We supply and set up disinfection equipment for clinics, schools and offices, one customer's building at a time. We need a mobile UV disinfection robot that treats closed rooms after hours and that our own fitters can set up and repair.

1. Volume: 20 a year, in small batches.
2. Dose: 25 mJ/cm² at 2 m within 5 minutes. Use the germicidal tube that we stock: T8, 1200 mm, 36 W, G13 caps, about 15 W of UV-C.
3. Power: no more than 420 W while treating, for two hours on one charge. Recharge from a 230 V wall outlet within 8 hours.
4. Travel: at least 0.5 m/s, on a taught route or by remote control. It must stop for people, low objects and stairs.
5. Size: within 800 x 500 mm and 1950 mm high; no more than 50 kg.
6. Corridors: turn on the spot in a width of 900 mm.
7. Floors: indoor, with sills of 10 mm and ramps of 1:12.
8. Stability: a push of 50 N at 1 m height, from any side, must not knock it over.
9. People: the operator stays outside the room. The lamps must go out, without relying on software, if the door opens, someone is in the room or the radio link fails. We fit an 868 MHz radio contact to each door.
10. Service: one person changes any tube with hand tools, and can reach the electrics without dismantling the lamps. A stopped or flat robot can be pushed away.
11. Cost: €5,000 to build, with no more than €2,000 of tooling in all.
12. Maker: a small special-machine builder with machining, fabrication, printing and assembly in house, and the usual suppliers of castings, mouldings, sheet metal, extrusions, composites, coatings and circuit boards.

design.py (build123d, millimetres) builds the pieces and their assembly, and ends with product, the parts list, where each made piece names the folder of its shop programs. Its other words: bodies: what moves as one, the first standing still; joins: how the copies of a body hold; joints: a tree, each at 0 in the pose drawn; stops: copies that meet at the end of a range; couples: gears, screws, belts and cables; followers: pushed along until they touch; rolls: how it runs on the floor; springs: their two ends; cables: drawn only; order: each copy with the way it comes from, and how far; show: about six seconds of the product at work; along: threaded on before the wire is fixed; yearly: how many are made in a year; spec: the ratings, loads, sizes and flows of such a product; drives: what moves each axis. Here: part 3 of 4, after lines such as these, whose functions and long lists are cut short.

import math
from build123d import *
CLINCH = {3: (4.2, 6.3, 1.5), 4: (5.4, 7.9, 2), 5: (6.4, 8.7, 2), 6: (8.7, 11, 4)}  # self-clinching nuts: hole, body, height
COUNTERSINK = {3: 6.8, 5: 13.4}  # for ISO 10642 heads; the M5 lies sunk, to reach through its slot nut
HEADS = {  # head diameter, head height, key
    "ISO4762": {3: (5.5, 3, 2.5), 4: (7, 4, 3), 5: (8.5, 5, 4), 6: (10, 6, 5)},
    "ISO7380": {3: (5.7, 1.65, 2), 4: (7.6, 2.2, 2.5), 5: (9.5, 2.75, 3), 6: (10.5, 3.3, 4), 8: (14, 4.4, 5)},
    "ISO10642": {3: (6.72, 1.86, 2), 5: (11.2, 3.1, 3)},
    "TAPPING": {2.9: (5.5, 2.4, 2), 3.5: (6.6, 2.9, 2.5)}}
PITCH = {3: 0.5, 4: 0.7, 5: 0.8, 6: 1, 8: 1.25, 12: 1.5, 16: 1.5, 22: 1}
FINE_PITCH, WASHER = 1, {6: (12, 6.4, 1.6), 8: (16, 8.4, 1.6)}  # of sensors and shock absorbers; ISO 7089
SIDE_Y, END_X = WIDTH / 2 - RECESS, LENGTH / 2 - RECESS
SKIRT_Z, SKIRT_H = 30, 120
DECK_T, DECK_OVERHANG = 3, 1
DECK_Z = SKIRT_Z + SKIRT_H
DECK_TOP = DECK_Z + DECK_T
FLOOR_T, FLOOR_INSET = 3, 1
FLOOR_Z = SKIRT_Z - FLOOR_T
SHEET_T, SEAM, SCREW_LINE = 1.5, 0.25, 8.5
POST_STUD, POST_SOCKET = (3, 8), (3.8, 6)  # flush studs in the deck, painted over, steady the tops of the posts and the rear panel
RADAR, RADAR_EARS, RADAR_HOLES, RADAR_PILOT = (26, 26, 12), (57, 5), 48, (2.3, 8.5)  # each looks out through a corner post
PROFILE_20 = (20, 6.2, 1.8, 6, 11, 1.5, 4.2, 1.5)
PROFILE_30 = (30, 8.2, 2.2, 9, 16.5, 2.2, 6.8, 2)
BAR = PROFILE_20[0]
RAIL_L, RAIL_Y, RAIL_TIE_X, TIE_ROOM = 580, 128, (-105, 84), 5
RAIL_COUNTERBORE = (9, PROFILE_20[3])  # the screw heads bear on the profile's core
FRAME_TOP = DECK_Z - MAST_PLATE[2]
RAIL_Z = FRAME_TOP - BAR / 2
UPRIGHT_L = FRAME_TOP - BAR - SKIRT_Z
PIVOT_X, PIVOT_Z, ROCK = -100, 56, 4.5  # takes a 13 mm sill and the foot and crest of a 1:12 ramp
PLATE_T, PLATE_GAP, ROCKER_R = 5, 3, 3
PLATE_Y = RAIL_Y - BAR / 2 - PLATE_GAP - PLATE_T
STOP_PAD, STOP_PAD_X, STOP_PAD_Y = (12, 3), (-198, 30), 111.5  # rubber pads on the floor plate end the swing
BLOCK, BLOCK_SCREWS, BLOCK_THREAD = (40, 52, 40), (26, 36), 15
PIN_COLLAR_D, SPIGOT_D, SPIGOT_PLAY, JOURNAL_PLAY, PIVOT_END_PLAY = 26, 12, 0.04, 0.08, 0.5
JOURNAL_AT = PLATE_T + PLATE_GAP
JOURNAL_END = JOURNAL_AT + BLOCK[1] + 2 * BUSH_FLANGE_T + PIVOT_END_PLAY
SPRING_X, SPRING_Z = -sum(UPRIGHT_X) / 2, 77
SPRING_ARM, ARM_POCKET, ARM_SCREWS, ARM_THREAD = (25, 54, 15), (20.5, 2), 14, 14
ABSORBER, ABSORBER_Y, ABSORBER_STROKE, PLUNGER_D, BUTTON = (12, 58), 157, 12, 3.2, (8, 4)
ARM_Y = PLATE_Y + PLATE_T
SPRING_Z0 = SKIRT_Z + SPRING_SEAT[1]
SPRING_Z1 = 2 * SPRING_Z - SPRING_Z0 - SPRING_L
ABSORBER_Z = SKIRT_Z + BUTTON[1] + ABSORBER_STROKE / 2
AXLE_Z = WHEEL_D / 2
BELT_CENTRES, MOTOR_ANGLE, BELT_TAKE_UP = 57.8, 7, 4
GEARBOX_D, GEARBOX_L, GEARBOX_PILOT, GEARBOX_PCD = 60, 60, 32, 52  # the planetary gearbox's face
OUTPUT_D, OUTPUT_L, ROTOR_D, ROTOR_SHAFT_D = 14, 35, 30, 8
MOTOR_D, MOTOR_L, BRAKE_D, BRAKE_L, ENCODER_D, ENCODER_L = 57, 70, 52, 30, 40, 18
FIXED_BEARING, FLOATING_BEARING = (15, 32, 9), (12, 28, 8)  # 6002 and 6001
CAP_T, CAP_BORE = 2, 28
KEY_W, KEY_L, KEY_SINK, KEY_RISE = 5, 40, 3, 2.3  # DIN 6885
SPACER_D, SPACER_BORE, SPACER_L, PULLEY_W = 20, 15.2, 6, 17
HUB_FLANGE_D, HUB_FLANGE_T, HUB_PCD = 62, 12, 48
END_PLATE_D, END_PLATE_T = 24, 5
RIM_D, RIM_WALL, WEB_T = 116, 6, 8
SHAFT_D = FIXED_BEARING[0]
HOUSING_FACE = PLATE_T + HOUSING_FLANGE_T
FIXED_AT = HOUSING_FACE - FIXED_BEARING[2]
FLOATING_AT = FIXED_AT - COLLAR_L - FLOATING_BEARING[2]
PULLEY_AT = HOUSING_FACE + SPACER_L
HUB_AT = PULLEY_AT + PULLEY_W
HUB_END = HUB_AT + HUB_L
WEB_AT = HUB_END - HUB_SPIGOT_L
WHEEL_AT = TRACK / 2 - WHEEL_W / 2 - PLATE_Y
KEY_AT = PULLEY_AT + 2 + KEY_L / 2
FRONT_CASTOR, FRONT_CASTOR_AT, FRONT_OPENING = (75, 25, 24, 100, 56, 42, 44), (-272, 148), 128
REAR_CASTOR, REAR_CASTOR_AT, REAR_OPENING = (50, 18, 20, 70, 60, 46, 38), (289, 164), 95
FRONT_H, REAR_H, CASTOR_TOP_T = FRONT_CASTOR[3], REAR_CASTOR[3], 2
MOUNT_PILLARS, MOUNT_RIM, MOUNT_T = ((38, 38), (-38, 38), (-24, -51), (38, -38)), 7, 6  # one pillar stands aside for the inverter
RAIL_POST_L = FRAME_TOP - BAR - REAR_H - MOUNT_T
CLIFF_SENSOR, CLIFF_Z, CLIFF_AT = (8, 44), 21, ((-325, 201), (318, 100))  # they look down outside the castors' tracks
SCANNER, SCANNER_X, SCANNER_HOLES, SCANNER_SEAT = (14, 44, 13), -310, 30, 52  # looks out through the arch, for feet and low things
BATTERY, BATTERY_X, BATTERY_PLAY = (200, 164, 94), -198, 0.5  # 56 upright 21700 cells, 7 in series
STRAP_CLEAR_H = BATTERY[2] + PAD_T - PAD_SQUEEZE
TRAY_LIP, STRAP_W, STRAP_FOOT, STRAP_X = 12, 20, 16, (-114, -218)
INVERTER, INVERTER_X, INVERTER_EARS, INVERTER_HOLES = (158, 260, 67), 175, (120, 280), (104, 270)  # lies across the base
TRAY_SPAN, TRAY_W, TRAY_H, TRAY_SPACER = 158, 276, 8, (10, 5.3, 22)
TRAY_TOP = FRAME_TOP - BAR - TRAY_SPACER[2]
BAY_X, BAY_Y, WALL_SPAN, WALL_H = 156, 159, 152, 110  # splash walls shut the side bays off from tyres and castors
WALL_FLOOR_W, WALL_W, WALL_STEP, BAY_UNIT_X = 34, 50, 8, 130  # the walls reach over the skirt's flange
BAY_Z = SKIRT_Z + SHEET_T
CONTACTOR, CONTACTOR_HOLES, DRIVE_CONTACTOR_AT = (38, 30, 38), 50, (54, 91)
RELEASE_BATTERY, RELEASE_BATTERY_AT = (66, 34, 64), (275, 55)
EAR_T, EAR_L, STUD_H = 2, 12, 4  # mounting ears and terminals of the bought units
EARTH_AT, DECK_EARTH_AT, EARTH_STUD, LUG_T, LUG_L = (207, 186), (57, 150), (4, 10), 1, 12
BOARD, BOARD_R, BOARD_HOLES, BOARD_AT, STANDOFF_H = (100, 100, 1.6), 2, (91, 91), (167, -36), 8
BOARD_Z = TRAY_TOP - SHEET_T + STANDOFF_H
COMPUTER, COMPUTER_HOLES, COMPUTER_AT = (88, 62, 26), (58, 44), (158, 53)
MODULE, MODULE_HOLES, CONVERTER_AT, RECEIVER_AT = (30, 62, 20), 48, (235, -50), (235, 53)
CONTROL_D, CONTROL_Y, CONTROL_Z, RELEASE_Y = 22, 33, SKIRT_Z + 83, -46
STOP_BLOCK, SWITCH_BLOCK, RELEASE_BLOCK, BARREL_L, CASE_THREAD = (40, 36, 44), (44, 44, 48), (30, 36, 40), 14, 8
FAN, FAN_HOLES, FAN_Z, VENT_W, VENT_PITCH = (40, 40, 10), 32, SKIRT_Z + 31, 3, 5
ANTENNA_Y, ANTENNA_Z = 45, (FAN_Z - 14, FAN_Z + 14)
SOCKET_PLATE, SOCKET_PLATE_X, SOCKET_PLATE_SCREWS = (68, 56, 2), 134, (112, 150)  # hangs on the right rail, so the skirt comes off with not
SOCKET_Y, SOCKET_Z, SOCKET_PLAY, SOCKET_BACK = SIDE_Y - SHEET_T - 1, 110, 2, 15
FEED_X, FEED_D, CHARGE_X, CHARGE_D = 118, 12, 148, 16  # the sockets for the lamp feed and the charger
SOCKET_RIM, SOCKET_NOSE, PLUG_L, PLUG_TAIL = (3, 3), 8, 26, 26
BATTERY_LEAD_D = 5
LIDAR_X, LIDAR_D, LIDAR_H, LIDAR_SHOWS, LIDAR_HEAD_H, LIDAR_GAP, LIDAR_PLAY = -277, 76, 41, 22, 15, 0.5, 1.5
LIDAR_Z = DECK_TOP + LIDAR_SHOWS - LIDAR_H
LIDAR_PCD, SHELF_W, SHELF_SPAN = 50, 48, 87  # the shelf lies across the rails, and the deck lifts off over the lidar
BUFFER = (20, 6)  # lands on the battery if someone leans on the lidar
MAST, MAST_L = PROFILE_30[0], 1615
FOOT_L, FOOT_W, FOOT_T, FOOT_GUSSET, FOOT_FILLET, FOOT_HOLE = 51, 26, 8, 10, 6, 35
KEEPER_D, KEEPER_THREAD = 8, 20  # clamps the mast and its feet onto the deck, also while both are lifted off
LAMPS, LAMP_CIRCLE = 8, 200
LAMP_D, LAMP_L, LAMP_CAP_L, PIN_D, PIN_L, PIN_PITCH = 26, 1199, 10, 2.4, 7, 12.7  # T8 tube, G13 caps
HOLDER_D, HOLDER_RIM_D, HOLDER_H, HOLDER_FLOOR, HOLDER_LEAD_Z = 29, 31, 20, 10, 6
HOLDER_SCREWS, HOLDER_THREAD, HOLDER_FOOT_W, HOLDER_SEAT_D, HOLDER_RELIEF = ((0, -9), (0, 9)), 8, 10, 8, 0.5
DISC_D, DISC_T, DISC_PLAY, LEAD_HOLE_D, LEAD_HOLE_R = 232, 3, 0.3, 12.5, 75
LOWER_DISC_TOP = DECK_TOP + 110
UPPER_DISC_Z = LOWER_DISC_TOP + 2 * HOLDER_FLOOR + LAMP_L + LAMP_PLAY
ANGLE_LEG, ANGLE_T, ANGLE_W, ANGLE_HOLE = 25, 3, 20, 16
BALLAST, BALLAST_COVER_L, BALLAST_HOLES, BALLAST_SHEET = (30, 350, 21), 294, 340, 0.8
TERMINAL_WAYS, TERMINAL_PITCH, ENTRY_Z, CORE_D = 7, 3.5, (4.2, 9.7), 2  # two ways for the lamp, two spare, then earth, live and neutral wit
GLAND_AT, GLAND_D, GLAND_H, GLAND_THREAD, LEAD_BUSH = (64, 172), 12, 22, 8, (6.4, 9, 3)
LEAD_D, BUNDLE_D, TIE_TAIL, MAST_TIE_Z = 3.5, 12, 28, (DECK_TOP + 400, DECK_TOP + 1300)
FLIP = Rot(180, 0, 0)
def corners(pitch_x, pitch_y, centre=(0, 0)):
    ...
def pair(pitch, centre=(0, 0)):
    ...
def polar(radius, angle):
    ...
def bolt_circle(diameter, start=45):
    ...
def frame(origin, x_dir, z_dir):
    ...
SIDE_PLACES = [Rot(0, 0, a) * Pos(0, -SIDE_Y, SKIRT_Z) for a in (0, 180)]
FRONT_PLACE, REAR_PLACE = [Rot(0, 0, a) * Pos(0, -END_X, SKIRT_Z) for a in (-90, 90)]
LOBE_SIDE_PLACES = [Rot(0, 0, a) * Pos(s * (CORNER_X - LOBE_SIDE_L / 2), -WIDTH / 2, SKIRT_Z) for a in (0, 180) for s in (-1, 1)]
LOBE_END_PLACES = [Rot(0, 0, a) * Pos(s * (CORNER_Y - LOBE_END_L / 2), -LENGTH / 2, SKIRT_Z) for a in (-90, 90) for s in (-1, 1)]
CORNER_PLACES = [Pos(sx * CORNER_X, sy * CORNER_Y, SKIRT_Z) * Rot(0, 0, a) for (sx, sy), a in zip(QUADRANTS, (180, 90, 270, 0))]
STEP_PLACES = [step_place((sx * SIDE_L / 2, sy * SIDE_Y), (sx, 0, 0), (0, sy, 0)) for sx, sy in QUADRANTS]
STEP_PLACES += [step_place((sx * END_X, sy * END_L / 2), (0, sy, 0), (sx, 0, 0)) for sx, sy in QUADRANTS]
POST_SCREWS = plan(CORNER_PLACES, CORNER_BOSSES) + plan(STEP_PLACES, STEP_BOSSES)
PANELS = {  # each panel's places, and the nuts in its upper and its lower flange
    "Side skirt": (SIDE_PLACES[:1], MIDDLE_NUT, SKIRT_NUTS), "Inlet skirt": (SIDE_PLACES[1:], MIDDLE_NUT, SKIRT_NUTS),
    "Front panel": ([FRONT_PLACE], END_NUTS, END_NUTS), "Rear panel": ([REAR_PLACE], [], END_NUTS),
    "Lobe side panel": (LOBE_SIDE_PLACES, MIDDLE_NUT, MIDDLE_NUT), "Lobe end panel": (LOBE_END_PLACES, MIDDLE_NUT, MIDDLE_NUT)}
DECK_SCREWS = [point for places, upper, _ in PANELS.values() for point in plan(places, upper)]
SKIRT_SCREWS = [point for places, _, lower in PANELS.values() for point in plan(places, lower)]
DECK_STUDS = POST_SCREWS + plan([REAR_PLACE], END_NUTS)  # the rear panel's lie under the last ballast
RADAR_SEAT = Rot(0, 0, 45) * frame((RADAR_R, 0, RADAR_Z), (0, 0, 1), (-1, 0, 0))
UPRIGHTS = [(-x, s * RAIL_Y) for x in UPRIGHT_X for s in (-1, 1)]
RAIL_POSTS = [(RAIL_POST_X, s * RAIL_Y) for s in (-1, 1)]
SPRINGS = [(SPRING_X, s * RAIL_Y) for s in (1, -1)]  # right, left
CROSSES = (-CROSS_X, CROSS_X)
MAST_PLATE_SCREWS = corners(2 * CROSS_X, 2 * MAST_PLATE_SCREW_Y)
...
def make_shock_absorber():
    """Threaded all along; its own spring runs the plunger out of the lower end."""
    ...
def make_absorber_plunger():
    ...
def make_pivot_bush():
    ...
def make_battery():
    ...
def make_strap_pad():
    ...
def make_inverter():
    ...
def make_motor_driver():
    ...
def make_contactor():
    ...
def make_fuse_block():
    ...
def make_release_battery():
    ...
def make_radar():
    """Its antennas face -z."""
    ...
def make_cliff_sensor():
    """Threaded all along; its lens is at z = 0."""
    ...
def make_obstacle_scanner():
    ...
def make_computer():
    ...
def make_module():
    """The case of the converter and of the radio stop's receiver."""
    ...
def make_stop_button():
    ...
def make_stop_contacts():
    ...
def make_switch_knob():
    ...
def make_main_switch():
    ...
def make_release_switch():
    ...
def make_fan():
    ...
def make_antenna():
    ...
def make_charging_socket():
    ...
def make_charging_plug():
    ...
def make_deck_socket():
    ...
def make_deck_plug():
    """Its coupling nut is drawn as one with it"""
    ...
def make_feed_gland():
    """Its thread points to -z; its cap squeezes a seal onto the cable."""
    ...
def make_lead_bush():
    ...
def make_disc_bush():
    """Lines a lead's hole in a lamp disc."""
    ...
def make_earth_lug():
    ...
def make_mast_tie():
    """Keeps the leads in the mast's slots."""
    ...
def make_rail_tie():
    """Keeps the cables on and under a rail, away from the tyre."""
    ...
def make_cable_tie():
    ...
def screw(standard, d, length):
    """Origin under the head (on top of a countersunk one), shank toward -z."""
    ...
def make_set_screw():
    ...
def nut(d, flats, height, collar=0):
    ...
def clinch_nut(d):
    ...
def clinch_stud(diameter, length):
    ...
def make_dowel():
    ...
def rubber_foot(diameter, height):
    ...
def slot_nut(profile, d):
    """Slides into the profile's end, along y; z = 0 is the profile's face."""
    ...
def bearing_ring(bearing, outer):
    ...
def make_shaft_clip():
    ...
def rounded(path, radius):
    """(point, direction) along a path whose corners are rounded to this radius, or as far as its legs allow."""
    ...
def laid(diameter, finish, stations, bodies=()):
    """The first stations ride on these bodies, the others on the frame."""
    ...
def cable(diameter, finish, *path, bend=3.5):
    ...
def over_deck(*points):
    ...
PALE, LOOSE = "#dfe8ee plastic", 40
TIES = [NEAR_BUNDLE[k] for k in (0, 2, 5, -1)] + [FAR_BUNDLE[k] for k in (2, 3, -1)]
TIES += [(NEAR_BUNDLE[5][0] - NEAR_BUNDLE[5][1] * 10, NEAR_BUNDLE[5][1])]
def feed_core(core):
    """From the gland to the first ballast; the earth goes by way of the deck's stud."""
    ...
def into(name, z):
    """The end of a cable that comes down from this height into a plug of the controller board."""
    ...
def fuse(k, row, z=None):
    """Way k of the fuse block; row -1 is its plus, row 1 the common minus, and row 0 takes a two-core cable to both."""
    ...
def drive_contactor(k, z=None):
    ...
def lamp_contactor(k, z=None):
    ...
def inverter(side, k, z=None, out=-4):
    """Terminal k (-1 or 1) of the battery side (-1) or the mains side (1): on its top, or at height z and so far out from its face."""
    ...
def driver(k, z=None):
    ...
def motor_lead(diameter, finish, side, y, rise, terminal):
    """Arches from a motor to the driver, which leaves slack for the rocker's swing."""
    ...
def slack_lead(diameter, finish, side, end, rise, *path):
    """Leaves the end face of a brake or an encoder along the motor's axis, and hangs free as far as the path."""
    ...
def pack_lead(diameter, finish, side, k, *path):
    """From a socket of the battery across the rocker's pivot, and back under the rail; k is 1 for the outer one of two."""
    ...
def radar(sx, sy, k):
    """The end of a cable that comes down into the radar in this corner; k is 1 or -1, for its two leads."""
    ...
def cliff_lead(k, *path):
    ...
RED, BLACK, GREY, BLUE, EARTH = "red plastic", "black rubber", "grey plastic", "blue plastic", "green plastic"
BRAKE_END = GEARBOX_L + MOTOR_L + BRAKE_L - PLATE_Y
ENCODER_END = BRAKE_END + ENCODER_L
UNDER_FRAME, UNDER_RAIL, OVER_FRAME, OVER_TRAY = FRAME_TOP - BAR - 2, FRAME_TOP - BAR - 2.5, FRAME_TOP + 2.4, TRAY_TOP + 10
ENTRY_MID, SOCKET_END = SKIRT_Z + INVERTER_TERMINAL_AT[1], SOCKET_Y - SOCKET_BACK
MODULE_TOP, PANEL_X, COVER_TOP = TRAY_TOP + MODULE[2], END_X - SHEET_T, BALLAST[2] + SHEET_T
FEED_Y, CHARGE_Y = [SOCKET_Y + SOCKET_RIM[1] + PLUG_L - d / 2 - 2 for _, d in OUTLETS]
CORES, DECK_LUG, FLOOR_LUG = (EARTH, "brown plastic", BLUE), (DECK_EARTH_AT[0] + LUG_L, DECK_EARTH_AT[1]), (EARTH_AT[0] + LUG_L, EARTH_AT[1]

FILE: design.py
# Rails
#   25.9 V, 40 A   battery (own protection and fuse) > inverter (27 A, own fuse) > main switch > fuse block, 6 mm2
#   25.9 V, 15 A   fuse block > drive contactor > two-channel driver (2 x 10 A) > motors (3.5 A, 7 A peak), 1.5 mm2
#   25.9 V, 3 A    fuse block > controller board > brakes, contactor coils, radars, cliff sensors, radio stop, fan, release battery; its 5 V feeds the encoders
#   5 V, 5 A       fuse block > converter > computer > lidar and obstacle scanner (USB)
#   24 V, 0.6 A    release battery > release switch > a diode on the controller board > both brakes
#   29.4 V, 8 A    charger at the wall > charging cord > charging socket > the battery's fused charge input, 1 mm2
#   230 V, 2.6 A   inverter > lamp contactor > socket and plug in the right side > sheathed feed > gland of the terminal cover > eight ballasts > lamps
# Earth runs from the inverter to the floor plate's stud, and with the lamp feed to the deck's stud and every ballast's case.
# The mast is earthed through its bare feet, their screws and the frame, the lamp discs through their bare brackets, and the ballasts' covers through their standoffs.
# Lamp leads and the sheath of the lamp feed are PTFE, which stands UV-C.
# Either of two wired channels alone stops the drives and puts out the lamps; the main switch feeds both:
#   1   stop button > release switch > radio stop > the inverter's remote input; and on through the charging socket's break contact > drive contactor
#   2   stop button > release switch > radio stop > brakes and the driver's enable; and on through the door relay and the four radars' relays > lamp contactor
# So the cord locks the drives, the brake release cuts the main battery off from the brakes before its own battery comes on, and an open door,
# a person in the room, a lost radio link or a broken wire puts out the lamps, which burn while the robot stands.
# Each radar also reports on a core of its own. The controller shuts the inverter off if one of them sees a person, differs from the chain,
# or has not dropped while the operator was in the room, and likewise if the lamp contactor's mirror contact shows it welded.
# When a cliff sensor loses the floor, the controller opens the drive contactor and drops the brakes. Lidar and obstacle scanner stop it through the computer.
# It drives forward only, and turns on the spot; for the first 100 mm after such a turn the controller holds it to 0.2 m/s. The operator's transmitter, the door's radio switch and the charger aren't drawn.
# Hall sensors end on the driver, encoders on the controller, which commands the driver and answers the computer over serial lines.
# A cable of several cores is drawn as one strand that ends at the middle of its plug or terminals
POWER = [
    pack_lead(BATTERY_LEAD_D, RED, -1, 1, (124, -149, UNDER_RAIL), (212.5, -149, UNDER_RAIL), inverter(-1, 1, 95), inverter(-1, 1)),  # battery plus
    pack_lead(BATTERY_LEAD_D, BLACK, -1, -1, (124, -142, UNDER_RAIL), inverter(-1, -1, UNDER_RAIL), inverter(-1, -1)),  # battery minus
    pack_lead(4.5, GREY, 1, 0, (122, 146, UNDER_RAIL), (CHARGE_X - 2, 148, SOCKET_Z + 3), (CHARGE_X - 2, 165, SOCKET_Z), (CHARGE_X - 2, SOCKET_END, SOCKET_Z)),  # charge input
    cable(5, RED, inverter(-1, 1, ENTRY_MID, 0), inverter(-1, 1, ENTRY_MID, 20), (222, -166, OVER_TRAY),
          (222, -98, OVER_TRAY), (285, -98, OVER_TRAY), (285, -55, OVER_TRAY)),  # plus on to the main switch
    cable(5, RED, (303, -55, 128), (303, -110, 128), (210, -110, 119), (172, -110, OVER_TRAY), (172, -167, OVER_TRAY), fuse(4, -1, 84), fuse(4, -1)),  # main switch to fuse block
    cable(5, BLACK, inverter(-1, -1, ENTRY_MID, 0), inverter(-1, -1, ENTRY_MID + 2, 18), (175, -160, 96), fuse(4, 1, 88), fuse(4, 1)),  # minus on to the fuse block
    cable(5, GREY, fuse(0, 0), fuse(0, 0, OVER_TRAY), (104, 91, OVER_TRAY), drive_contactor(1, OVER_TRAY), drive_contactor(1)),  # drive feed
    cable(5, GREY, drive_contactor(-1), drive_contactor(-1, 124), driver(0, 124), driver(0)),  # contactor to driver
    cable(4, GREY, fuse(1, 0), fuse(1, 0, OVER_TRAY), (117, -104, OVER_TRAY), (122, -102, 138), *into("supply", 138)),  # controller feed
    cable(4, GREY, fuse(3, 0), fuse(3, 0, OVER_TRAY), (143, -94, OVER_TRAY), (205, -92, 120), (235, -94, 137), (235, -68, 137), (235, -68, MODULE_TOP)),  # converter feed
    cable(4, BLACK, (235, -19, 116), (235, -2, 116), (214.5, 18, 116), (214.5, 50, 116), (202, 50, 116)),  # converter to computer
]
MAINS = [
    cable(5, GREY, inverter(1, -1), inverter(1, -1, 99), lamp_contactor(1, 99), lamp_contactor(1)),  # inverter to lamp contactor
    cable(5, GREY, lamp_contactor(-1), lamp_contactor(-1, SOCKET_Z), (FEED_X, SOCKET_END, SOCKET_Z)),  # lamp contactor to socket
    cable(6, PALE, (FEED_X, FEED_Y, SOCKET_Z + PLUG_TAIL), (FEED_X, FEED_Y, 175), (98, 200, 222), (*GLAND_AT, 222),
          (*GLAND_AT, DECK_TOP + COVER_TOP - GLAND_THREAD)),  # lamp feed, three cores in a sheath
    *[feed_core(core) for core in range(3)],
    cable(CORE_D, EARTH, *over_deck((GLAND_AT[0], GLAND_AT[1] - 1.8, COVER_TOP - GLAND_THREAD), (GLAND_AT[0], GLAND_AT[1] - 1.8, 4), (*DECK_LUG, 2.5))),  # deck
    cable(2.5, EARTH, inverter(1, 1, ENTRY_MID, 0), inverter(1, 1, ENTRY_MID, 16), (*FLOOR_LUG, 60), (*FLOOR_LUG, SKIRT_Z + STUD_H)),  # floor plate
]
DRIVE_LEADS = [
    motor_lead(5, BLACK, "right", 42, 30, 1), motor_lead(3, GREY, "right", -5, 24, 2),  # windings, Hall sensors
    motor_lead(5, BLACK, "left", -42, 30, 4), motor_lead(3, GREY, "left", 5, 24, 3),
    cable(3, BLUE, driver(5), driver(5, UNDER_FRAME), (20, -56, UNDER_FRAME), (90, -54, UNDER_FRAME), (106, -45, 132), *into("driver", 132)),  # commands and enable
    slack_lead(3, RED, "right", BRAKE_END, 23, (-5, -80, 112), (30, -76, UNDER_FRAME), (90, -66, UNDER_FRAME), (106, -58.5, 132), *into("right brake", 132)),
    slack_lead(3.5, GREY, "right", ENCODER_END, 10, (-5, -98, 104), (35, -92, UNDER_FRAME), (90, -78, UNDER_FRAME), (106, -70, 132), *into("right encoder", 132)),
    slack_lead(3, RED, "left", BRAKE_END, 23, (80, 70, 114), (92, 70, 118), (92, -31.5, 132), *into("left brake", 132)),
    slack_lead(3.5, GREY, "left", ENCODER_END, 12, (76, 84, 100), (90, 80, 116), (99, 55, 121), (99, -18.5, 132), *into("left encoder", 132)),
]
SIGNALS = [
    cable(3, BLUE, drive_contactor(0), drive_contactor(0, 120), (107, 91, 120), (107, -4, 138), *into("drive contactor", 138)),
    cable(3.5, BLUE, lamp_contactor(0), lamp_contactor(0, 100), (125, 140, OVER_TRAY), (125, 106, OVER_TRAY), (140, 100, 140), *into("lamp contactor", 140)),  # coil and mirror contact
    cable(3, BLUE, (INVERTER_X + INVERTER[0] / 2, -79, 85), (265, -79, 85), (265, -79, 143), *into("inverter", 143)),  # remote input
    cable(3, BLUE, (CHARGE_X + 4, SOCKET_END, SOCKET_Z), (CHARGE_X + 4, 104, SOCKET_Z), (190, 92, 146), *into("inverter", 146)),  # the charging socket's break contact
    cable(3, BLUE, (143, 30, TRAY_TOP + COMPUTER[2]), (143, 30, 139), *into("computer", 139)),
    cable(4, BLUE, (290, CONTROL_Y, CONTROL_Z + STOP_BLOCK[1] / 2), (290, CONTROL_Y, 145), *into("stop", 145)),
    cable(4, BLUE, (235, 35, MODULE_TOP), (235, 35, 136), *into("radio stop", 136)),
    cable(4, BLUE, (PANEL_X - RELEASE_BLOCK[2], RELEASE_Y, 68), (263, RELEASE_Y, 68), (263, RELEASE_Y, 142), *into("release", 142)),
    *[cable(2.5, finish, (285, RELEASE_Y + RELEASE_BLOCK[0] / 2, z), (285, RELEASE_BATTERY_AT[1] - RELEASE_BATTERY[0] / 2, z))
      for finish, z in ((RED, 58), (BLACK, 52))],  # the release battery's plus with its charging core, and its minus
    cable(4.5, GREY, *into("radars", 140)[::-1], (294, 96, 140), (298, 150, FRAME_TOP), *radar(1, 1, 1)),  # the radars' cable, round the base
    cable(4.5, GREY, *radar(1, 1, -1)[::-1], (305, 140, 141), (305, -140, 141), *radar(1, -1, -1)),
    cable(4.5, GREY, *radar(1, -1, 1)[::-1], (262, -156, OVER_FRAME), (205, -127, OVER_FRAME), (-205, -127, OVER_FRAME), (-250, -156, OVER_FRAME), *radar(-1, -1, 1)),
    cable(4.5, GREY, *radar(-1, -1, -1)[::-1], (-312, -140, 140), (-305, -100, 129), (-305, 100, 129), (-312, 140, 140), *radar(-1, 1, -1)),
    cliff_lead(0, (-322, -166, 84), (-318, -160, 134), (-240, -150, 138), (-215, -143, OVER_FRAME), (-180, -133, OVER_FRAME), (149, -133, OVER_FRAME)),
    cliff_lead(1, (-322, 166, 84), (-318, 160, 134), (-240, 150, 138), (-215, 143, OVER_FRAME), (-180, 135.5, OVER_FRAME), (98, 135.5, OVER_FRAME), (98, 100, OVER_FRAME), (120, 70, 143)),
    cliff_lead(2, (314, -96, 100), (296, -86, 136), (280, -70, OVER_FRAME), (225, -60, OVER_FRAME), (185, -60, 138)),
    cliff_lead(3, (314, 96, 100), (302, 80, 134), (260, 66, 134), (210, 66, 134)),
    cable(2.5, RED, (PANEL_X - FAN[2] / 2, 0, FAN_Z + FAN[1] / 2), (PANEL_X - FAN[2] / 2, 0, 129), *into("fan", 129)),
    cable(2, BLACK, (195, 84, 114), (195, 96, 114), (302, 96, 114), (302, 76, 100), (302, 76, ANTENNA_Z[0]),
          (302, ANTENNA_Y, ANTENNA_Z[0]), (END_X - 10, ANTENNA_Y, ANTENNA_Z[0])),  # the computer's antenna
    cable(2, BLACK, (250, 66, 114), (302, 66, 114), (302, 66, ANTENNA_Z[1]), (302, ANTENNA_Y, ANTENNA_Z[1]), (END_X - 10, ANTENNA_Y, ANTENNA_Z[1])),  # the radio stop's antenna
    cable(4, BLACK, (LIDAR_X + LIDAR_D / 2, 0, 141), (-150, 0, 141), (-150, 95, 141), (-150, 112, OVER_FRAME), (-135, 126.5, OVER_FRAME), (90, 126.5, OVER_FRAME), (90, 106, OVER_FRAME),
          (100, 100, 126), (118, 100, 120), (118, 84, 120)),  # lidar
    cable(3, BLACK, (SCANNER_X, 12, SKIRT_Z + SCANNER[2]), (SCANNER_X, 12, 112), (SCANNER_X, 60, 118), (-300, 88, 124), (-270, 100, 136), (-235, 104, 136), (-205, 110, OVER_FRAME),
          (-180, 131, OVER_FRAME), (94, 131, OVER_FRAME), (94, 108, OVER_FRAME), (110, 108, 130), (132, 100, 124), (132, 84, 124)),  # obstacle scanner
]
# The charging cord runs on to its charger at the wall
CORD = rounded([(CHARGE_X, CHARGE_Y, SOCKET_Z + PLUG_TAIL), (CHARGE_X, CHARGE_Y, 188), (250, 208, 191), (340, 182, 201), (420, 155, 138), (505, 160, 3), (590, 120, 3),
                (700, 130, 3), (810, 260, 3), (780, 365, 3), (650, 345, 3), (590, 160, 10), (555, -50, 3), (535, -200, 3), (482, -355, 3), (488, -450, 3)], 200)
CHARGING_CORD = laid(5, PALE, CORD, ["charging plug"] * len(CORD))

# ---------------------------------------------------------------- assembly


def at(points, z):
    return [Pos(x, y, z) for x, y in points]


def from_below(points, z):
    return [Pos(x, y, z) * FLIP for x, y in points]


def within(parents, places):
    return [parent * place for parent in parents for place in places]


DRIVES = [Rot(0, 0, a) * frame((0, PLATE_Y, AXLE_Z), (-1, 0, 0), (0, 1, 0)) for a in (0, 180)]  # right, left
MOTORS = within(DRIVES, [Pos(*MOTOR_AT) * Rot(0, 0, MOTOR_ANGLE)])
PIVOTS = [frame((PIVOT_X, s * PLATE_Y, PIVOT_Z), (1, 0, 0), (0, s, 0)) for s in (1, -1)]  # z points outward
BUSH_SEATS = [Pos(0, 0, JOURNAL_AT) * FLIP, Pos(0, 0, JOURNAL_END - PIVOT_END_PLAY)]
PIN_ENDS = [FLIP, Pos(0, 0, JOURNAL_END)]
FRONT_MOUNTS, REAR_MOUNTS = at(CASTORS[:2], FRONT_H), at(CASTORS[2:], REAR_H)
CASTOR_AXLES = [Pos(x + trail, y, diameter / 2) * Rot(90, 0, 0) for (x, y), (diameter, _, trail, *_) in zip(CASTORS, [FRONT_CASTOR] * 2 + [REAR_CASTOR] * 2)]
ARMS = [Pos(SPRING_X, 0, SPRING_Z) * Rot(0, 0, a) * Pos(0, ARM_Y) for a in (0, 180)]  # right, left
ABSORBERS = [(SPRING_X, s * ABSORBER_Y) for s in (1, -1)]
RAIL_SEAT = FRAME_TOP - RAIL_COUNTERBORE[1]
RADARS = within(CORNER_PLACES, [RADAR_SEAT])
DISCS = [Pos(0, 0, LOWER_DISC_TOP), Pos(0, 0, UPPER_DISC_Z) * FLIP]  # z points to the lamps
HOLDERS = within(DISCS[:1], LAMP_RING) + within([Pos(0, 0, UPPER_DISC_Z)], within(LAMP_RING, [FLIP]))
RAILS = [Rot(0, 0, a) * Pos(0, -RAIL_Y, RAIL_Z) * Rot(0, 90, 0) for a in (0, 180)]
SUNK = Pos(0, 0, -RAIL_COUNTERBORE[1])
LAMP_PLACES = within(HOLDERS[:LAMPS], [Pos(0, 0, HOLDER_FLOOR)])
BRACKETS = within(DISCS, [Rot(0, 0, a) * Pos(MAST / 2, 0, -DISC_T) * FLIP for a in (0, 180)])
FEET = [Rot(0, 0, 90 * k) * Pos(MAST / 2, 0, DECK_TOP) for k in range(4)]
FOOT_SLOT, BRACKET_SLOT = [frame((0, 0, z), (0, 1, 0), (1, 0, 0)) for z in (FOOT_HOLE, ANGLE_HOLE)]
SHELF = Pos(LIDAR_X, 0, FRAME_TOP + SHEET_T) * FLIP
REAR = REAR_PLACE * Rot(90, 0, 0)  # on the panel's outer face, z outward
FEED, CHARGE = [frame((x, SOCKET_Y, SOCKET_Z), (-1, 0, 0), (0, 1, 0)) for x, _ in OUTLETS]  # z outward, y up
BEHIND_PLATE, ON_RIM = Pos(0, 0, -SOCKET_PLATE[2]) * FLIP, Pos(0, 0, SOCKET_RIM[1])
STOP, SWITCH, RELEASE = within([REAR], at(CONTROLS, 0))
INSIDE = Pos(0, 0, -SHEET_T) * FLIP
EARTHS = [Pos(*point, z) * Rot(0, 0, 180) for point, z in ((EARTH_AT, SKIRT_Z), (DECK_EARTH_AT, DECK_TOP))]  # floor plate, deck
PANEL_NUTS = [place * spot for places, upper, lower in PANELS.values() for place in places for spot in from_below(upper, SKIRT_H - SHEET_T) + at(lower, SHEET_T)]


def copies(places, piece):
    return [place * piece for place in places]


def castor_screws(mounts, castor):
    return within(mounts, from_below(corners(castor[5], castor[5]), -CASTOR_TOP_T))


def on_axles(z, piece):
    return copies(within(DRIVES, [Pos(0, 0, z)]), piece)


def on_motors(z, piece):
    return copies(within(MOTORS, [Pos(0, 0, z)]), piece)


if __name__ == "__main__":
    assembly = Compound(children=[
        Pos(0, 0, FLOOR_Z) * make_floor_plate(),  # Floor plate-1
        Pos(0, 0, DECK_Z) * make_deck(),  # Deck-1
        SIDE_PLACES[0] * make_side_skirt(),  # Side skirt-1
        SIDE_PLACES[1] * make_inlet_skirt(),  # Inlet skirt-1
        FRONT_PLACE * make_front_panel(),  # Front panel-1
        REAR_PLACE * make_rear_panel(),  # Rear panel-1
        *copies(LOBE_SIDE_PLACES, make_lobe_side_panel()),  # Lobe side panel
        *copies(LOBE_END_PLACES, make_lobe_end_panel()),  # Lobe end panel
        *copies(CORNER_PLACES, make_corner_post()),  # Corner post
        *copies(STEP_PLACES, make_step_post()),  # Step post
        *copies(PANEL_NUTS, clinch_nut(3)),  # Panel nut
        *copies(at(DECK_SCREWS, DECK_TOP), screw("ISO10642", 3, 8)),  # Deck screw
        *copies(from_below(SKIRT_SCREWS, FLOOR_Z), screw("ISO7380", 3, 8)),  # Skirt screw
        *copies(from_below(POST_SCREWS, FLOOR_Z), screw("TAPPING", 3.5, 19)),  # Post screw
        *copies(from_below(DECK_STUDS, DECK_TOP), clinch_stud(*POST_STUD)),  # Post stud
        *copies(RADARS, make_radar()),  # Presence radar
        *copies(within(RADARS, at(pair(RADAR_HOLES), RADAR_EARS[1])), screw("TAPPING", 2.9, 13)),  # Radar screw
        *copies(from_below(FLOOR_NUTS, FLOOR_Z), clinch_nut(4)),  # Floor nut
        *copies(at(CLIFFS, CLIFF_Z), make_cliff_sensor()),  # Cliff sensor
        *copies(at(CLIFFS, SKIRT_Z) + from_below(CLIFFS, FLOOR_Z), nut(CLIFF_SENSOR[0], 13, 4)),  # Sensor nut
        Pos(SCANNER_X, 0, SKIRT_Z) * make_obstacle_scanner(),  # Obstacle scanner-1
        *copies(within([Pos(SCANNER_X, 0)], from_below(SCANNER_SCREWS, FLOOR_Z)), screw("ISO7380", 3, 8)),  # Scanner screw

        *copies(at(UPRIGHTS, SKIRT_Z + UPRIGHT_L / 2), make_upright()),  # Upright
        *copies(at(RAIL_POSTS, REAR_H + MOUNT_T + RAIL_POST_L / 2), make_rail_post()),  # Rail post
        *copies(from_below(RAIL_POSTS, REAR_H), screw("ISO4762", 5, 20)),  # Rail post screw
        *copies(RAILS, make_rail()),  # Rail
        *copies([Pos(x, 0, RAIL_Z) * Rot(90, 0, 0) for x in CROSSES], make_cross_member()),  # Cross member
        *copies(from_below(UPRIGHTS, FLOOR_Z), screw("ISO7380", 5, 16)),  # Upright screw, thread lock
        *copies(at(UPRIGHTS + RAIL_POSTS, RAIL_SEAT), screw("ISO4762", 5, 25)),  # Rail screw
        *copies(within(within(RAILS, CROSS_SCREWS), [SUNK]), screw("ISO4762", 5, 25)),  # Cross screw
        Pos(0, 0, FRAME_TOP) * make_mast_plate(),  # Mast plate-1
        *copies(from_below(FOOT_SCREWS, FRAME_TOP), clinch_nut(6)),  # Mast plate nut
        *copies(at(MAST_PLATE_SCREWS, DECK_Z - (COUNTERSINK[5] - HEADS["ISO10642"][5][0]) / 2), screw("ISO10642", 5, 10)),  # Mast plate screw
        *copies(at(MAST_PLATE_SCREWS, FRAME_TOP) + within(at(SHELF_SCREWS + SOCKET_SCREWS, FRAME_TOP), [Rot(0, 0, 90)]), slot_nut(PROFILE_20, 5)),  # Frame slot nut
        *copies(at([(x, s * RAIL_Y) for x in RAIL_TIE_X for s in (-1, 1)], RAIL_Z), make_rail_tie()),  # Rail tie

        Pos(0, PLATE_Y) * make_right_rocker(),  # Right rocker-1
        Pos(0, -PLATE_Y) * make_left_rocker(),  # Left rocker-1
        *copies(PIVOTS, make_pivot_pin()),  # Pivot pin
        *copies(within(PIVOTS, PIN_ENDS), make_hub_end_plate()),  # Pivot end plate
        *copies(within(within(PIVOTS, PIN_ENDS), [Pos(0, 0, END_PLATE_T)]), screw("ISO7380", 6, 16)),  # Pivot screw, thread lock
        *copies(within(PIVOTS, BUSH_SEATS), make_pivot_bush()),  # Pivot bush
        *copies(BLOCKS, make_pivot_block()),  # Pivot block
        *copies(within(BLOCKS, at(DOWELS, -FLOOR_T)), make_dowel()),  # Dowel
        *copies(within(BLOCKS, from_below(corners(*BLOCK_SCREWS), -FLOOR_T)), screw("ISO7380", 5, 16)),  # Block screw, thread lock
        *copies(from_below(STOP_PADS, SKIRT_Z), rubber_foot(*STOP_PAD)),  # Stop pad
        *copies(ARMS, make_spring_arm()),  # Spring arm
        *copies(within(ARMS, [Pos(x, -PLATE_T) * Rot(90, 0, 0) for x, _ in pair(ARM_SCREWS)]), screw("ISO7380", 5, 16)),  # Arm screw, thread lock
        *copies(at(SPRINGS, SKIRT_Z) + from_below(SPRINGS, FRAME_TOP - BAR), make_spring_seat()),  # Spring seat
        *copies(from_below(SPRINGS, FLOOR_Z), screw("ISO7380", 5, 10)),  # Lower seat screw, thread lock
        *copies(at(SPRINGS, RAIL_SEAT), screw("ISO4762", 5, 20)),  # Upper seat screw
        *copies(at(SPRINGS, SPRING_Z0) + at(SPRINGS, SPRING_Z1), make_rocker_spring()),  # Rocker spring
        *copies(at(ABSORBERS, ABSORBER_Z), make_shock_absorber()),  # Shock absorber
        *copies(at(ABSORBERS, SKIRT_Z), make_absorber_plunger()),  # Absorber plunger
        *copies(at(ABSORBERS, SPRING_Z + SPRING_ARM[2] / 2), nut(ABSORBER[0], 18, 6)),  # Absorber nut

        *on_axles(0, make_bearing_housing()),  # Bearing housing
        *on_axles(HOUSING_FACE, make_bearing_cap()),  # Bearing cap
        *copies(within(DRIVES, at(HOUSING_SCREWS, HOUSING_FACE + CAP_T)), screw("ISO7380", 5, 14)),  # Housing screw, thread lock
        *on_axles(FIXED_AT, bearing_ring(FIXED_BEARING, outer=True)),  # Fixed bearing outer ring
        *on_axles(FIXED_AT, bearing_ring(FIXED_BEARING, outer=False)),  # Fixed bearing inner ring
        *on_axles(FLOATING_AT, bearing_ring(FLOATING_BEARING, outer=True)),  # Floating bearing outer ring
        *on_axles(FLOATING_AT, bearing_ring(FLOATING_BEARING, outer=False)),  # Floating bearing inner ring
        *on_axles(0, make_wheel_shaft()),  # Wheel shaft
        *on_axles(FLOATING_AT - 1, make_shaft_clip()),  # Shaft clip
        *on_axles(HOUSING_FACE, make_shaft_spacer()),  # Shaft spacer
        *copies(within(DRIVES, [Pos(SHAFT_D / 2 - KEY_SINK, 0, KEY_AT)]), make_key()),  # Key
        *on_axles(PULLEY_AT, make_wheel_pulley()),  # Wheel pulley
        *on_axles(HUB_AT, make_wheel_hub()),  # Wheel hub
        *on_axles(HUB_END, make_hub_end_plate()),  # Hub end plate
        *on_axles(HUB_END + END_PLATE_T, screw("ISO7380", 6, 16)),  # Shaft screw, thread lock
        *on_axles(WHEEL_AT, make_wheel_rim()),  # Wheel rim
        *on_axles(WHEEL_AT, make_tyre()),  # Tyre
        *copies(within(DRIVES, at(bolt_circle(HUB_PCD), WEB_AT + WEB_T)), screw("ISO4762", 6, 20)),  # Wheel screw, thread lock
        *on_motors(0, make_gearbox()),  # Gearbox
        *on_motors(0, make_gearbox_output()),  # Gearbox output
        *on_motors(-GEARBOX_L, make_motor_stator()),  # Motor stator
        *on_motors(-GEARBOX_L, make_motor_rotor()),  # Motor rotor
        *on_motors(-GEARBOX_L - MOTOR_L, make_motor_brake()),  # Motor brake
        *on_motors(-GEARBOX_L - MOTOR_L - BRAKE_L, make_motor_encoder()),  # Motor encoder
        *copies(within(DRIVES, at(GEARBOX_SCREWS, PLATE_T)), tube(10, 5.3, 1)),  # Gearbox washer
        *copies(within(DRIVES, at(GEARBOX_SCREWS, PLATE_T + 1)), screw("ISO7380", 5, 16)),  # Gearbox screw, thread lock
        *on_motors(PULLEY_AT, make_motor_pulley()),  # Motor pulley
        *copies(within(MOTORS, [Pos(0, 0, PULLEY_AT) * GRUB_PLACE]), make_set_screw()),  # Pulley set screw, thread lock
        *copies(within(DRIVES, [Pos(0, 0, PULLEY_AT + PULLEY_W / 2) * Rot(0, 0, MOTOR_ANGLE)]), make_belt()),  # Belt

        *copies(FRONT_MOUNTS, castor_top(FRONT_CASTOR)),  # Front castor top
        *copies(FRONT_MOUNTS, castor_fork(FRONT_CASTOR)),  # Front castor fork
        *copies(CASTOR_AXLES[:2], castor_wheel(FRONT_CASTOR)),  # Front castor wheel
        *copies(REAR_MOUNTS, castor_top(REAR_CASTOR)),  # Castor top

        *copies(REAR_MOUNTS, castor_fork(REAR_CASTOR)),  # Castor fork
        *copies(CASTOR_AXLES[2:], castor_wheel(REAR_CASTOR)),  # Castor wheel
        *copies(castor_screws(FRONT_MOUNTS, FRONT_CASTOR) + castor_screws(REAR_MOUNTS, REAR_CASTOR), screw("ISO7380", 5, 8)),  # Castor screw, thread lock
        *copies([REAR_MOUNTS[0] * Pos(0, 0, MOUNT_T) * FLIP, REAR_MOUNTS[1]], make_castor_plate()),  # Castor plate
        *copies(at(PILLARS, SKIRT_Z), make_castor_pillar()),  # Castor pillar
        *copies(from_below(PILLARS, FLOOR_Z), screw("ISO7380", 6, 50)),  # Pillar screw

        Pos(BATTERY_X, 0, SKIRT_Z) * make_battery_tray(),  # Battery tray-1
        Pos(BATTERY_X, 0, SKIRT_Z + SHEET_T) * make_battery(),  # Battery-1
        *copies([Pos(x, 0, SKIRT_Z + SHEET_T) for x in STRAP_X], make_battery_strap()),  # Battery strap
        *copies([Pos(x, 0, SKIRT_Z + SHEET_T + STRAP_CLEAR_H) for x in STRAP_X], make_strap_pad()),  # Strap pad
        *copies(at(STRAP_SCREWS, SKIRT_Z + 2 * SHEET_T), screw("ISO7380", 4, 10)),  # Strap screw, thread lock
        Pos(INVERTER_X, 0, SKIRT_Z) * make_inverter(),  # Inverter-1
        Pos(0, 0, SKIRT_Z) * make_motor_driver(),  # Motor driver-1
        Pos(*DRIVE_CONTACTOR_AT, SKIRT_Z) * make_contactor(),  # Drive contactor-1
        *copies(at(UNIT_SCREWS, SKIRT_Z + EAR_T), screw("ISO7380", 4, 10)),  # Unit screw, thread lock
        *copies(within(BAYS, [Pos(0, 0, SKIRT_Z)]), make_splash_wall()),  # Splash wall
        Pos(BAY_UNIT_X, BAY_Y, BAY_Z) * make_contactor(),  # Lamp contactor-1
        Pos(BAY_UNIT_X, -BAY_Y, BAY_Z) * make_fuse_block(),  # Fuse block-1
        Pos(0, 0, SKIRT_Z) * RELEASE_PLACE * make_release_battery(),  # Release battery-1
        *copies(at(BAY_SCREWS, BAY_Z + EAR_T) + at(RELEASE_SCREWS, SKIRT_Z + EAR_T), screw("ISO7380", 4, 10)),  # Bay screw, nylon patch
        *copies([place * Pos(0, 0, -sheet) for place, sheet in zip(EARTHS, (FLOOR_T, DECK_T))], clinch_stud(*EARTH_STUD)),  # Earth stud
        *copies(EARTHS, make_earth_lug()),  # Earth lug
        *copies(within(EARTHS, [Pos(0, 0, LUG_T)]), nut(4, 7, 3.2, 1.8)),  # Earth nut
        Pos(INVERTER_X, 0, TRAY_TOP - SHEET_T) * make_electronics_tray(),  # Electronics tray-1
        *copies(from_below(TRAY_SCREWS, TRAY_TOP - SHEET_T), clinch_nut(5)),  # Tray nut
        *copies(at(TRAY_SCREWS, TRAY_TOP), tube(*TRAY_SPACER)),  # Tray spacer
        *copies(at(TRAY_SCREWS, RAIL_SEAT), screw("ISO4762", 5, 40)),  # Tray screw, thread lock
        *copies(at(STANDOFFS, TRAY_TOP - SHEET_T), tube(CLINCH[3][0], 3, STANDOFF_H)),  # Standoff
        Pos(*BOARD_AT, BOARD_Z) * make_controller_board(),  # Controller board-1
        *copies(at(STANDOFFS, BOARD_Z + BOARD[2]), screw("ISO7380", 3, 8)),  # Board screw
        Pos(*COMPUTER_AT, TRAY_TOP) * make_computer(),  # Computer-1
        Pos(*CONVERTER_AT, TRAY_TOP) * make_module(),  # Converter-1
        Pos(*RECEIVER_AT, TRAY_TOP) * make_module(),  # Radio stop receiver-1
        *copies(from_below(CASE_SCREWS, TRAY_TOP - SHEET_T), screw("ISO7380", 3, 8)),  # Case screw, thread lock
        STOP * make_stop_button(),  # Stop button-1
        STOP * INSIDE * make_stop_contacts(),  # Stop contacts-1
        *copies([SWITCH, RELEASE], make_switch_knob()),  # Switch knob
        SWITCH * INSIDE * make_main_switch(),  # Main switch-1
        RELEASE * INSIDE * make_release_switch(),  # Release switch-1
        REAR * Pos(0, FAN_Z - SKIRT_Z) * INSIDE * make_fan(),  # Fan-1
        *copies(within([REAR], at(FAN_SCREWS, 0)), screw("ISO7380", 3, 16)),  # Fan screw
        *copies(within([REAR], from_below(FAN_SCREWS, -SHEET_T - FAN[2])), nut(3, 5.5, 2.4, 1.6)),  # Fan nut
        *copies(within([REAR], at(ANTENNAS, 0)), make_antenna()),  # Antenna
        *copies(within([REAR], from_below(ANTENNAS, -SHEET_T)), nut(6, 10, 5.2)),  # Antenna nut
        Pos(0, 0, FRAME_TOP) * make_socket_plate(),  # Socket plate-1
        *copies(at(SOCKET_SCREWS, FRAME_TOP + SOCKET_PLATE[2]), screw("ISO7380", 5, 6)),  # Socket plate screw
        CHARGE * make_charging_socket(),  # Charging socket-1
        CHARGE * BEHIND_PLATE * nut(CHARGE_D, 24, 8),  # Charging socket nut-1
        CHARGE * ON_RIM * make_charging_plug(),  # Charging plug-1
        FEED * make_deck_socket(),  # Deck socket-1
        *copies([FEED * BEHIND_PLATE, Pos(*GLAND_AT, DECK_TOP + BALLAST[2]) * FLIP], nut(FEED_D, 18, 6)),  # Socket nut
        FEED * ON_RIM * make_deck_plug(),  # Deck plug-1

        SHELF * make_lidar_shelf(),  # Lidar shelf-1
        *copies(at(SHELF_SCREWS, FRAME_TOP + SHEET_T), screw("ISO7380", 5, 6)),  # Shelf screw
        Pos(LIDAR_X, 0, LIDAR_Z) * make_lidar_base(),  # Lidar base-1
        Pos(LIDAR_X, 0, LIDAR_Z + LIDAR_H - LIDAR_HEAD_H) * make_lidar_head(),  # Lidar head-1
        *copies(within([Pos(LIDAR_X, 0)], from_below(bolt_circle(LIDAR_PCD), LIDAR_Z - SHEET_T)), screw("ISO7380", 3, 8)),  # Lidar screw
        Pos(LIDAR_X, 0, LIDAR_Z - SHEET_T) * rubber_foot(*BUFFER),  # Buffer-1

        Pos(0, 0, DECK_TOP) * make_mast(),  # Mast-1
        Pos(0, 0, DECK_Z) * FLIP * tube(*WASHER[KEEPER_D]),  # Keeper washer-1
        Pos(0, 0, DECK_Z - WASHER[KEEPER_D][2]) * FLIP * screw("ISO7380", KEEPER_D, 20),  # Mast keeper, thread lock-1
        *copies(FEET, make_mast_foot()),  # Mast foot
        *copies(at(FOOT_SCREWS, DECK_TOP + FOOT_T) + within(FEET, [FOOT_SLOT * Pos(0, 0, FOOT_T)]), tube(*WASHER[6])),  # Foot washer
        *copies(at(FOOT_SCREWS, DECK_TOP + FOOT_T + WASHER[6][2]), screw("ISO7380", 6, 25)),  # Foot screw
        *copies(within(FEET, [FOOT_SLOT * Pos(0, 0, FOOT_T + WASHER[6][2])]), screw("ISO7380", 6, 16)),  # Mast screw
        *copies(within(FEET, [FOOT_SLOT]), slot_nut(PROFILE_30, 6)),  # Mast slot nut
        *copies(within(DISCS, [Pos(0, 0, -DISC_T)]), make_lamp_disc()),  # Lamp disc
        *copies(within(DISCS, [Pos(*polar(LEAD_HOLE_R, a), -DISC_T) * FLIP for a in LAMP_ANGLES]), make_disc_bush()),  # Disc bush
        *copies(BRACKETS, make_disc_bracket()),  # Disc bracket
        *copies(within(BRACKETS[::2], [BRACKET_SLOT * Pos(0, 0, ANGLE_T)]), screw("ISO7380", 6, 45)),  # Bracket screw
        *copies(within(BRACKETS[1::2], [BRACKET_SLOT * Pos(0, 0, ANGLE_T)]), nut(6, 10, 5.2, 1.8)),  # Bracket nut
        *copies(within(BRACKETS, [Pos(ANGLE_HOLE, 0, -DISC_T) * FLIP]), tube(9, 4.3, 0.8)),  # Disc washer
        *copies(within(BRACKETS, [Pos(ANGLE_HOLE, 0, -DISC_T - 0.8) * FLIP]), screw("ISO7380", 4, 14)),  # Disc screw
        *copies(within(BRACKETS, [Pos(ANGLE_HOLE, 0, ANGLE_T)]), nut(4, 7, 3.2, 1.8)),  # Disc nut
        *copies(HOLDERS, make_lamp_holder()),  # Lamp holder
        *copies(within(HOLDERS, from_below(HOLDER_SCREWS, -DISC_T)), screw("ISO7380", 3, 10)),  # Holder screw
        *copies(LAMP_PLACES, make_lamp_tube()),  # Lamp tube
        *copies(within(LAMP_PLACES, [Pos(), Pos(0, 0, LAMP_L) * FLIP]), make_lamp_cap()),  # Lamp cap
        *copies([Pos(x, 0, DECK_TOP) for x in BALLASTS], make_ballast()),  # Ballast
        *copies([Pos(x, 0, DECK_TOP + BALLAST_SHEET) * Rot(0, 0, a) * Pos(0, TERMINAL_Y) for x in BALLASTS for a in (0, 180)], make_ballast_terminal()),  # Ballast terminal
        *copies(at(BALLAST_SCREWS, DECK_TOP + BALLAST_SHEET), screw("ISO7380", 4, 6)),  # Ballast screw, thread lock
        *copies(from_below(BALLAST_SCREWS, DECK_Z), clinch_nut(4)),  # Ballast nut
        Pos(0, 0, DECK_TOP) * make_terminal_cover(),  # Terminal cover-1
        Pos(0, 0, DECK_TOP) * make_lead_cover(),  # Lead cover-1
        *copies(at(COVER_STANDOFFS, DECK_Z), tube(CLINCH[3][0], 3, DECK_T + BALLAST[2])),  # Cover standoff
        *copies(at(COVER_STANDOFFS, DECK_TOP + COVER_TOP), screw("ISO7380", 3, 8)),  # Cover screw
        Pos(*GLAND_AT, DECK_TOP + COVER_TOP) * make_feed_gland(),  # Feed gland-1
        *copies(at(LEAD_BUSHES + LEFT_BUSHES, DECK_TOP + COVER_TOP), make_lead_bush()),  # Lead bush
        *copies([frame(point, way.cross(Vector(0, 0, 1)).cross(way), way) for point, way in TIES], make_cable_tie()),  # Cable tie
        *copies([Pos(0, 0, z) for z in MAST_TIE_Z], make_mast_tie()),  # Mast tie
    ])


# ---------------------------------------------------------------- product

def named(name, first, count=1):
    """The names of count copies, from this number on."""
    return [f"{name}-{first + k}" for k in range(count)]


def set_of(name, unit, count=1):
    """The copies that belong to one of several like units, counted from 0."""
    return named(name, unit * count + 1, count)


def made(name, material, finish):
    return {name: {"folder": name.lower().replace(" ", "_"), "material": material, "finish": finish}}


def standard(designation, *names, finish="steel"):
    return {name: {"bought": designation, "finish": finish} for name in names}


def bought(description, material, finish, grams, **more):
    return {"bought": description, "material": material, "finish": finish, "grams": grams, **more}


def tapped(d, points, start, end, male=False, pitch=None):
    return [{"male": male, "d": d, "pitch": pitch or PITCH[d], "from": [x, y, start], "to": [x, y, end]} for x, y in points]


SHEET, BAR_STOCK, EXTRUDED, STEEL = "aluminium 5052-H32", "aluminium 6061-T6", "aluminium 6063-T6", "mild steel S235"
GREEN, POST_GREY, CENTRE = "#7ec414 paint", "#8d949b plastic", [(0, 0)]
GEARMOTOR = "brushless motor 24 V 60 W 3000 rpm with Hall sensors, planetary gearbox 20:1, 0.5 N m spring-applied brake and 100 line encoder"
DRIVE_WHEEL = "polyurethane drive wheel 140 x 32"
LARGE_CASTOR, CASTOR = "swivel castor 75 x 25 with soft rubber tread, 60 kg", "swivel castor 50 x 18 with soft rubber tread, 40 kg"
DAMPER = "hydraulic shock absorber M12 x 1 with return spring, 12 stroke, 9 J"
LAMP, BALLAST_UNIT = "UV-C germicidal lamp T8 G13 1200 mm 36 W", "electronic ballast 230 V 1 x 36 W with earth terminal"
CONNECTOR = "keyed 3-pole panel socket M12 with angled plug, 250 V 12 A"
CHARGE_CONNECTOR = "keyed charging socket M16 with break contact, 48 V 10 A"
LIDAR = "360 degree lidar scanner 5 V 2 W with motor and encoder"

pieces = {
    **made("Deck", SHEET, GREEN), **made("Floor plate", STEEL, "black paint"),
    **made("Side skirt", SHEET, GREEN), **made("Inlet skirt", SHEET, GREEN),
    **made("Lobe side panel", SHEET, GREEN), **made("Lobe end panel", SHEET, GREEN),
    **made("Front panel", SHEET, "#24262b paint"), **made("Rear panel", SHEET, "#24262b paint"),
    **made("Corner post", "PETG", POST_GREY), **made("Step post", "PETG", POST_GREY),
    **made("Upright", EXTRUDED, "aluminium"), **made("Rail", EXTRUDED, "aluminium"), **made("Cross member", EXTRUDED, "aluminium"),
    **made("Mast plate", SHEET, "aluminium"), **made("Right rocker", STEEL, "zinc steel"), **made("Left rocker", STEEL, "zinc steel"),
    **made("Pivot pin", "stainless steel 303", "stainless steel"), **made("Pivot block", BAR_STOCK, "aluminium"),
    **made("Bearing housing", BAR_STOCK, "aluminium"), **made("Bearing cap", STEEL, "zinc steel"), **made("Hub end plate", STEEL, "zinc steel"),
    "Pivot end plate": {"folder": "hub_end_plate", "material": STEEL, "finish": "zinc steel"},
    **made("Wheel shaft", "steel C45", "steel"), **made("Shaft spacer", "free-cutting steel 11SMnPb30", "steel"), **made("Wheel hub", BAR_STOCK, "aluminium"),
    **made("Castor plate", STEEL, "zinc steel"), **made("Castor pillar", BAR_STOCK, "aluminium"),
    **made("Battery tray", SHEET, "aluminium"), **made("Battery strap", SHEET, "aluminium"), **made("Splash wall", SHEET, "aluminium"),
    **made("Electronics tray", SHEET, "aluminium"), **made("Lidar shelf", SHEET, "aluminium"), **made("Controller board", "FR4", "green plastic"),
    **made("Mast", EXTRUDED, "aluminium"), **made("Mast foot", BAR_STOCK, "aluminium"), **made("Disc bracket", EXTRUDED, "aluminium"),
    **made("Lamp disc", SHEET, "aluminium"), **made("Lead cover", SHEET, GREEN), **made("Rail post", EXTRUDED, "aluminium"), **made("Socket plate", STEEL, "zinc steel"), **made("Terminal cover", SHEET, GREEN),
    **made("Spring arm", BAR_STOCK, "aluminium"), **made("Spring seat", "free-cutting steel 11SMnPb30", "zinc steel"), **made("Rocker spring", "spring steel", "steel"),

    # The screws of frame, castor pillars and mast feet are set with medium thread lock too; the bays' have a nylon patch, as thread lock cracks ABS
    **standard("ISO10642 M3x8", "Deck screw", finish="blackened steel"), **standard("ISO10642 M5x10", "Mast plate screw"),
    **standard("ISO7380 M3x8", "Skirt screw", "Board screw", "Case screw, thread lock", "Lidar screw", "Scanner screw", "Cover screw"),
    **standard("ISO7380 M3x10", "Holder screw"), **standard("ISO7380 M3x16", "Fan screw"),
    **standard("ISO7380 M4x6", "Ballast screw, thread lock"), **standard("ISO7380 M4x14", "Disc screw"),
    **standard("ISO7380 M4x10", "Strap screw, thread lock", "Unit screw, thread lock", "Bay screw, nylon patch"),
    **standard("ISO7380 M5x6", "Shelf screw", "Socket plate screw"), **standard("ISO7380 M5x10", "Lower seat screw, thread lock"),
    **standard("ISO4762 M5x20", "Rail post screw", "Upper seat screw"), **standard("ISO4762 M5x40", "Tray screw, thread lock"), **standard("ISO7380 M8x20", "Mast keeper, thread lock"),
    **standard("ISO7380 M5x8", "Castor screw, thread lock"), **standard("ISO7380 M5x14", "Housing screw, thread lock"),
    **standard("ISO7380 M5x16", "Upright screw, thread lock", "Gearbox screw, thread lock", "Block screw, thread lock", "Arm screw, thread lock"),
    **standard("ISO4762 M5x25", "Rail screw", "Cross screw"), **standard("ISO4762 M6x20", "Wheel screw, thread lock"),
    **standard("ISO7380 M6x16", "Mast screw", "Shaft screw, thread lock", "Pivot screw, thread lock"), **standard("ISO7380 M6x25", "Foot screw"),
    **standard("ISO7380 M6x45", "Bracket screw"), **standard("ISO7380 M6x50", "Pillar screw"), **standard("ISO2338 5x12", "Dowel"),
    **standard("TAPPING 3.5x19", "Post screw"), **standard("TAPPING 2.9x13", "Radar screw"), **standard("ISO4026 M4x6", "Pulley set screw, thread lock"),
    **standard("CLINCH M3", "Panel nut"), **standard("CLINCH M5", "Tray nut"), **standard("CLINCH M4", "Floor nut", "Ballast nut"), **standard("CLINCH M6", "Mast plate nut"),
    **standard("STANDOFF M3x8", "Standoff"), **standard("STANDOFF M3x24", "Cover standoff"), **standard("STUD M4x10", "Earth stud"),
    **standard("STUD M3x8", "Post stud", finish=GREEN),
    **standard("FOOT 20x6", "Buffer", finish="black rubber"), **standard("FOOT 12x3", "Stop pad", finish="black rubber"),
    **standard("ISO10511 M3", "Fan nut"), **standard("ISO10511 M4", "Disc nut", "Earth nut"), **standard("ISO7040 M6", "Bracket nut"),
    **standard("ISO4032 M6", "Antenna nut"), **standard("ISO4035 M12x1.5", "Socket nut"), **standard("ISO4035 M16x1.5", "Charging socket nut"),
    **standard("ISO4035 M8x1", "Sensor nut"), **standard("ISO4035 M12x1", "Absorber nut"), **standard("ISO7089 M6", "Foot washer"), **standard("ISO7089 M8", "Keeper washer"),
    **standard("ISO7089 M5", "Gearbox washer"), **standard("ISO7089 M4", "Disc washer"), **standard("DIN6799 8", "Shaft clip"),
    **standard("BEARING 6002", "Fixed bearing outer ring", "Fixed bearing inner ring"),  # both bearings have rubber seals (2RS), which aren't drawn
    **standard("BEARING 6001", "Floating bearing outer ring", "Floating bearing inner ring"),
    "Frame slot nut": bought("T-slot nut M5, slot 6", "steel", "zinc steel", 2, threads=tapped(5, CENTRE, -0.5, -5.2)),
    "Mast slot nut": bought("T-slot nut M6, slot 8", "steel", "zinc steel", 7, threads=tapped(6, CENTRE, -0.5, -8.2)),
    "Key": bought("parallel key DIN 6885 A 5 x 5 x 40", "steel", "steel", 8),
    "Pivot bush": bought("flanged polymer plain bush 16 x 18 x 17", "acetal (POM)", "dark grey plastic", 2),
    "Tray spacer": bought("spacer sleeve 10 x 5.3 x 22", "aluminium", "aluminium", 3),
    "Shock absorber": bought(DAMPER, "steel", "blackened steel", 36, threads=tapped(ABSORBER[0], CENTRE, 0, ABSORBER[1], True, FINE_PITCH)),
    "Absorber plunger": bought(DAMPER, "steel", "steel", 4),

    "Gearbox": bought(GEARMOTOR, "steel", "aluminium", 680, threads=tapped(5, bolt_circle(GEARBOX_PCD, 0), 0, -12)),
    "Gearbox output": bought(GEARMOTOR, "steel", "steel", 280),
    "Motor stator": bought(GEARMOTOR, "steel", "black paint", 520),
    "Motor rotor": bought(GEARMOTOR, "steel", "steel", 250),
    "Motor brake": bought(GEARMOTOR, "steel", "zinc steel", 300),
    "Motor encoder": bought(GEARMOTOR, "ABS", "black plastic", 40),
    "Motor pulley": bought("timing pulley HTD 5M 20 teeth, bore 14", "aluminium", "aluminium", 35,
                           threads=[{"male": False, "d": 4, "pitch": PITCH[4], "from": list(GRUB_PLACE.position), "to": [0, OUTPUT_D / 2, GRUB_PLACE.position.Z]}]),
    "Wheel pulley": bought("timing pulley HTD 5M 40 teeth, bore 15", "aluminium", "aluminium", 120),
    "Belt": bought("toothed belt HTD 5M, 270 long, 15 wide", "rubber", "black rubber", 16),
    "Wheel rim": bought(DRIVE_WHEEL, "aluminium", "aluminium", 320),
    "Tyre": bought(DRIVE_WHEEL, "TPU", "dark grey rubber", 190),
    "Castor top": bought(CASTOR, "steel", "zinc steel", 90),
    "Castor fork": bought(CASTOR, "steel", "zinc steel", 70),
    "Castor wheel": bought(CASTOR, "PP", "dark grey rubber", 35),  # the treads are drawn as one with their centres
    "Front castor top": bought(LARGE_CASTOR, "steel", "zinc steel", 100),
    "Front castor fork": bought(LARGE_CASTOR, "steel", "zinc steel", 110),
    "Front castor wheel": bought(LARGE_CASTOR, "PP", "dark grey rubber", 80),

    "Battery": bought("lithium-ion battery 25.9 V 40 Ah with protection board, thermistor, 40 A fuse, fused charge input and handle", "ABS", "#1f4f9a plastic", 5600),
    "Release battery": bought("sealed lithium-ion buffer battery 24 V 0.8 Ah with charger, protection board, thermistor and fuse", "ABS", "black plastic", 200),
    "Strap pad": bought("self-adhesive foam tape 20 x 3", "foam", "black rubber", 1),
    "Inverter": bought("sine inverter 24 V to 230 V 600 W, with fan, fuse and remote input", "aluminium", "#2a5caa paint", 2600),
    "Motor driver": bought("two-channel brushless motor driver 24 V 2 x 10 A", "aluminium", "black paint", 280),
    "Fuse block": bought("blade fuse block 32 V 60 A with minus bus and cover", "PA6", "black plastic", 140),
    "Drive contactor": bought("two-pole contactor 24 V coil, 30 A", "PA6", "grey plastic", 110),
    "Lamp contactor": bought("two-pole contactor 24 V coil, 230 V 16 A, with mirror contact and shrouded terminals", "PA6", "grey plastic", 110),
    "Earth lug": bought("earth ring terminal M4", "copper", "brass", 2),
    "Computer": bought("embedded computer 5 V 10 W with radio, in a finned case", "aluminium", "black paint", 220, threads=tapped(3, corners(*COMPUTER_HOLES), 0, CASE_THREAD)),
    "Converter": bought("DC-DC converter 24 V to 5 V 5 A", "aluminium", "aluminium", 80, threads=tapped(3, MODULE_SCREWS, 0, CASE_THREAD)),
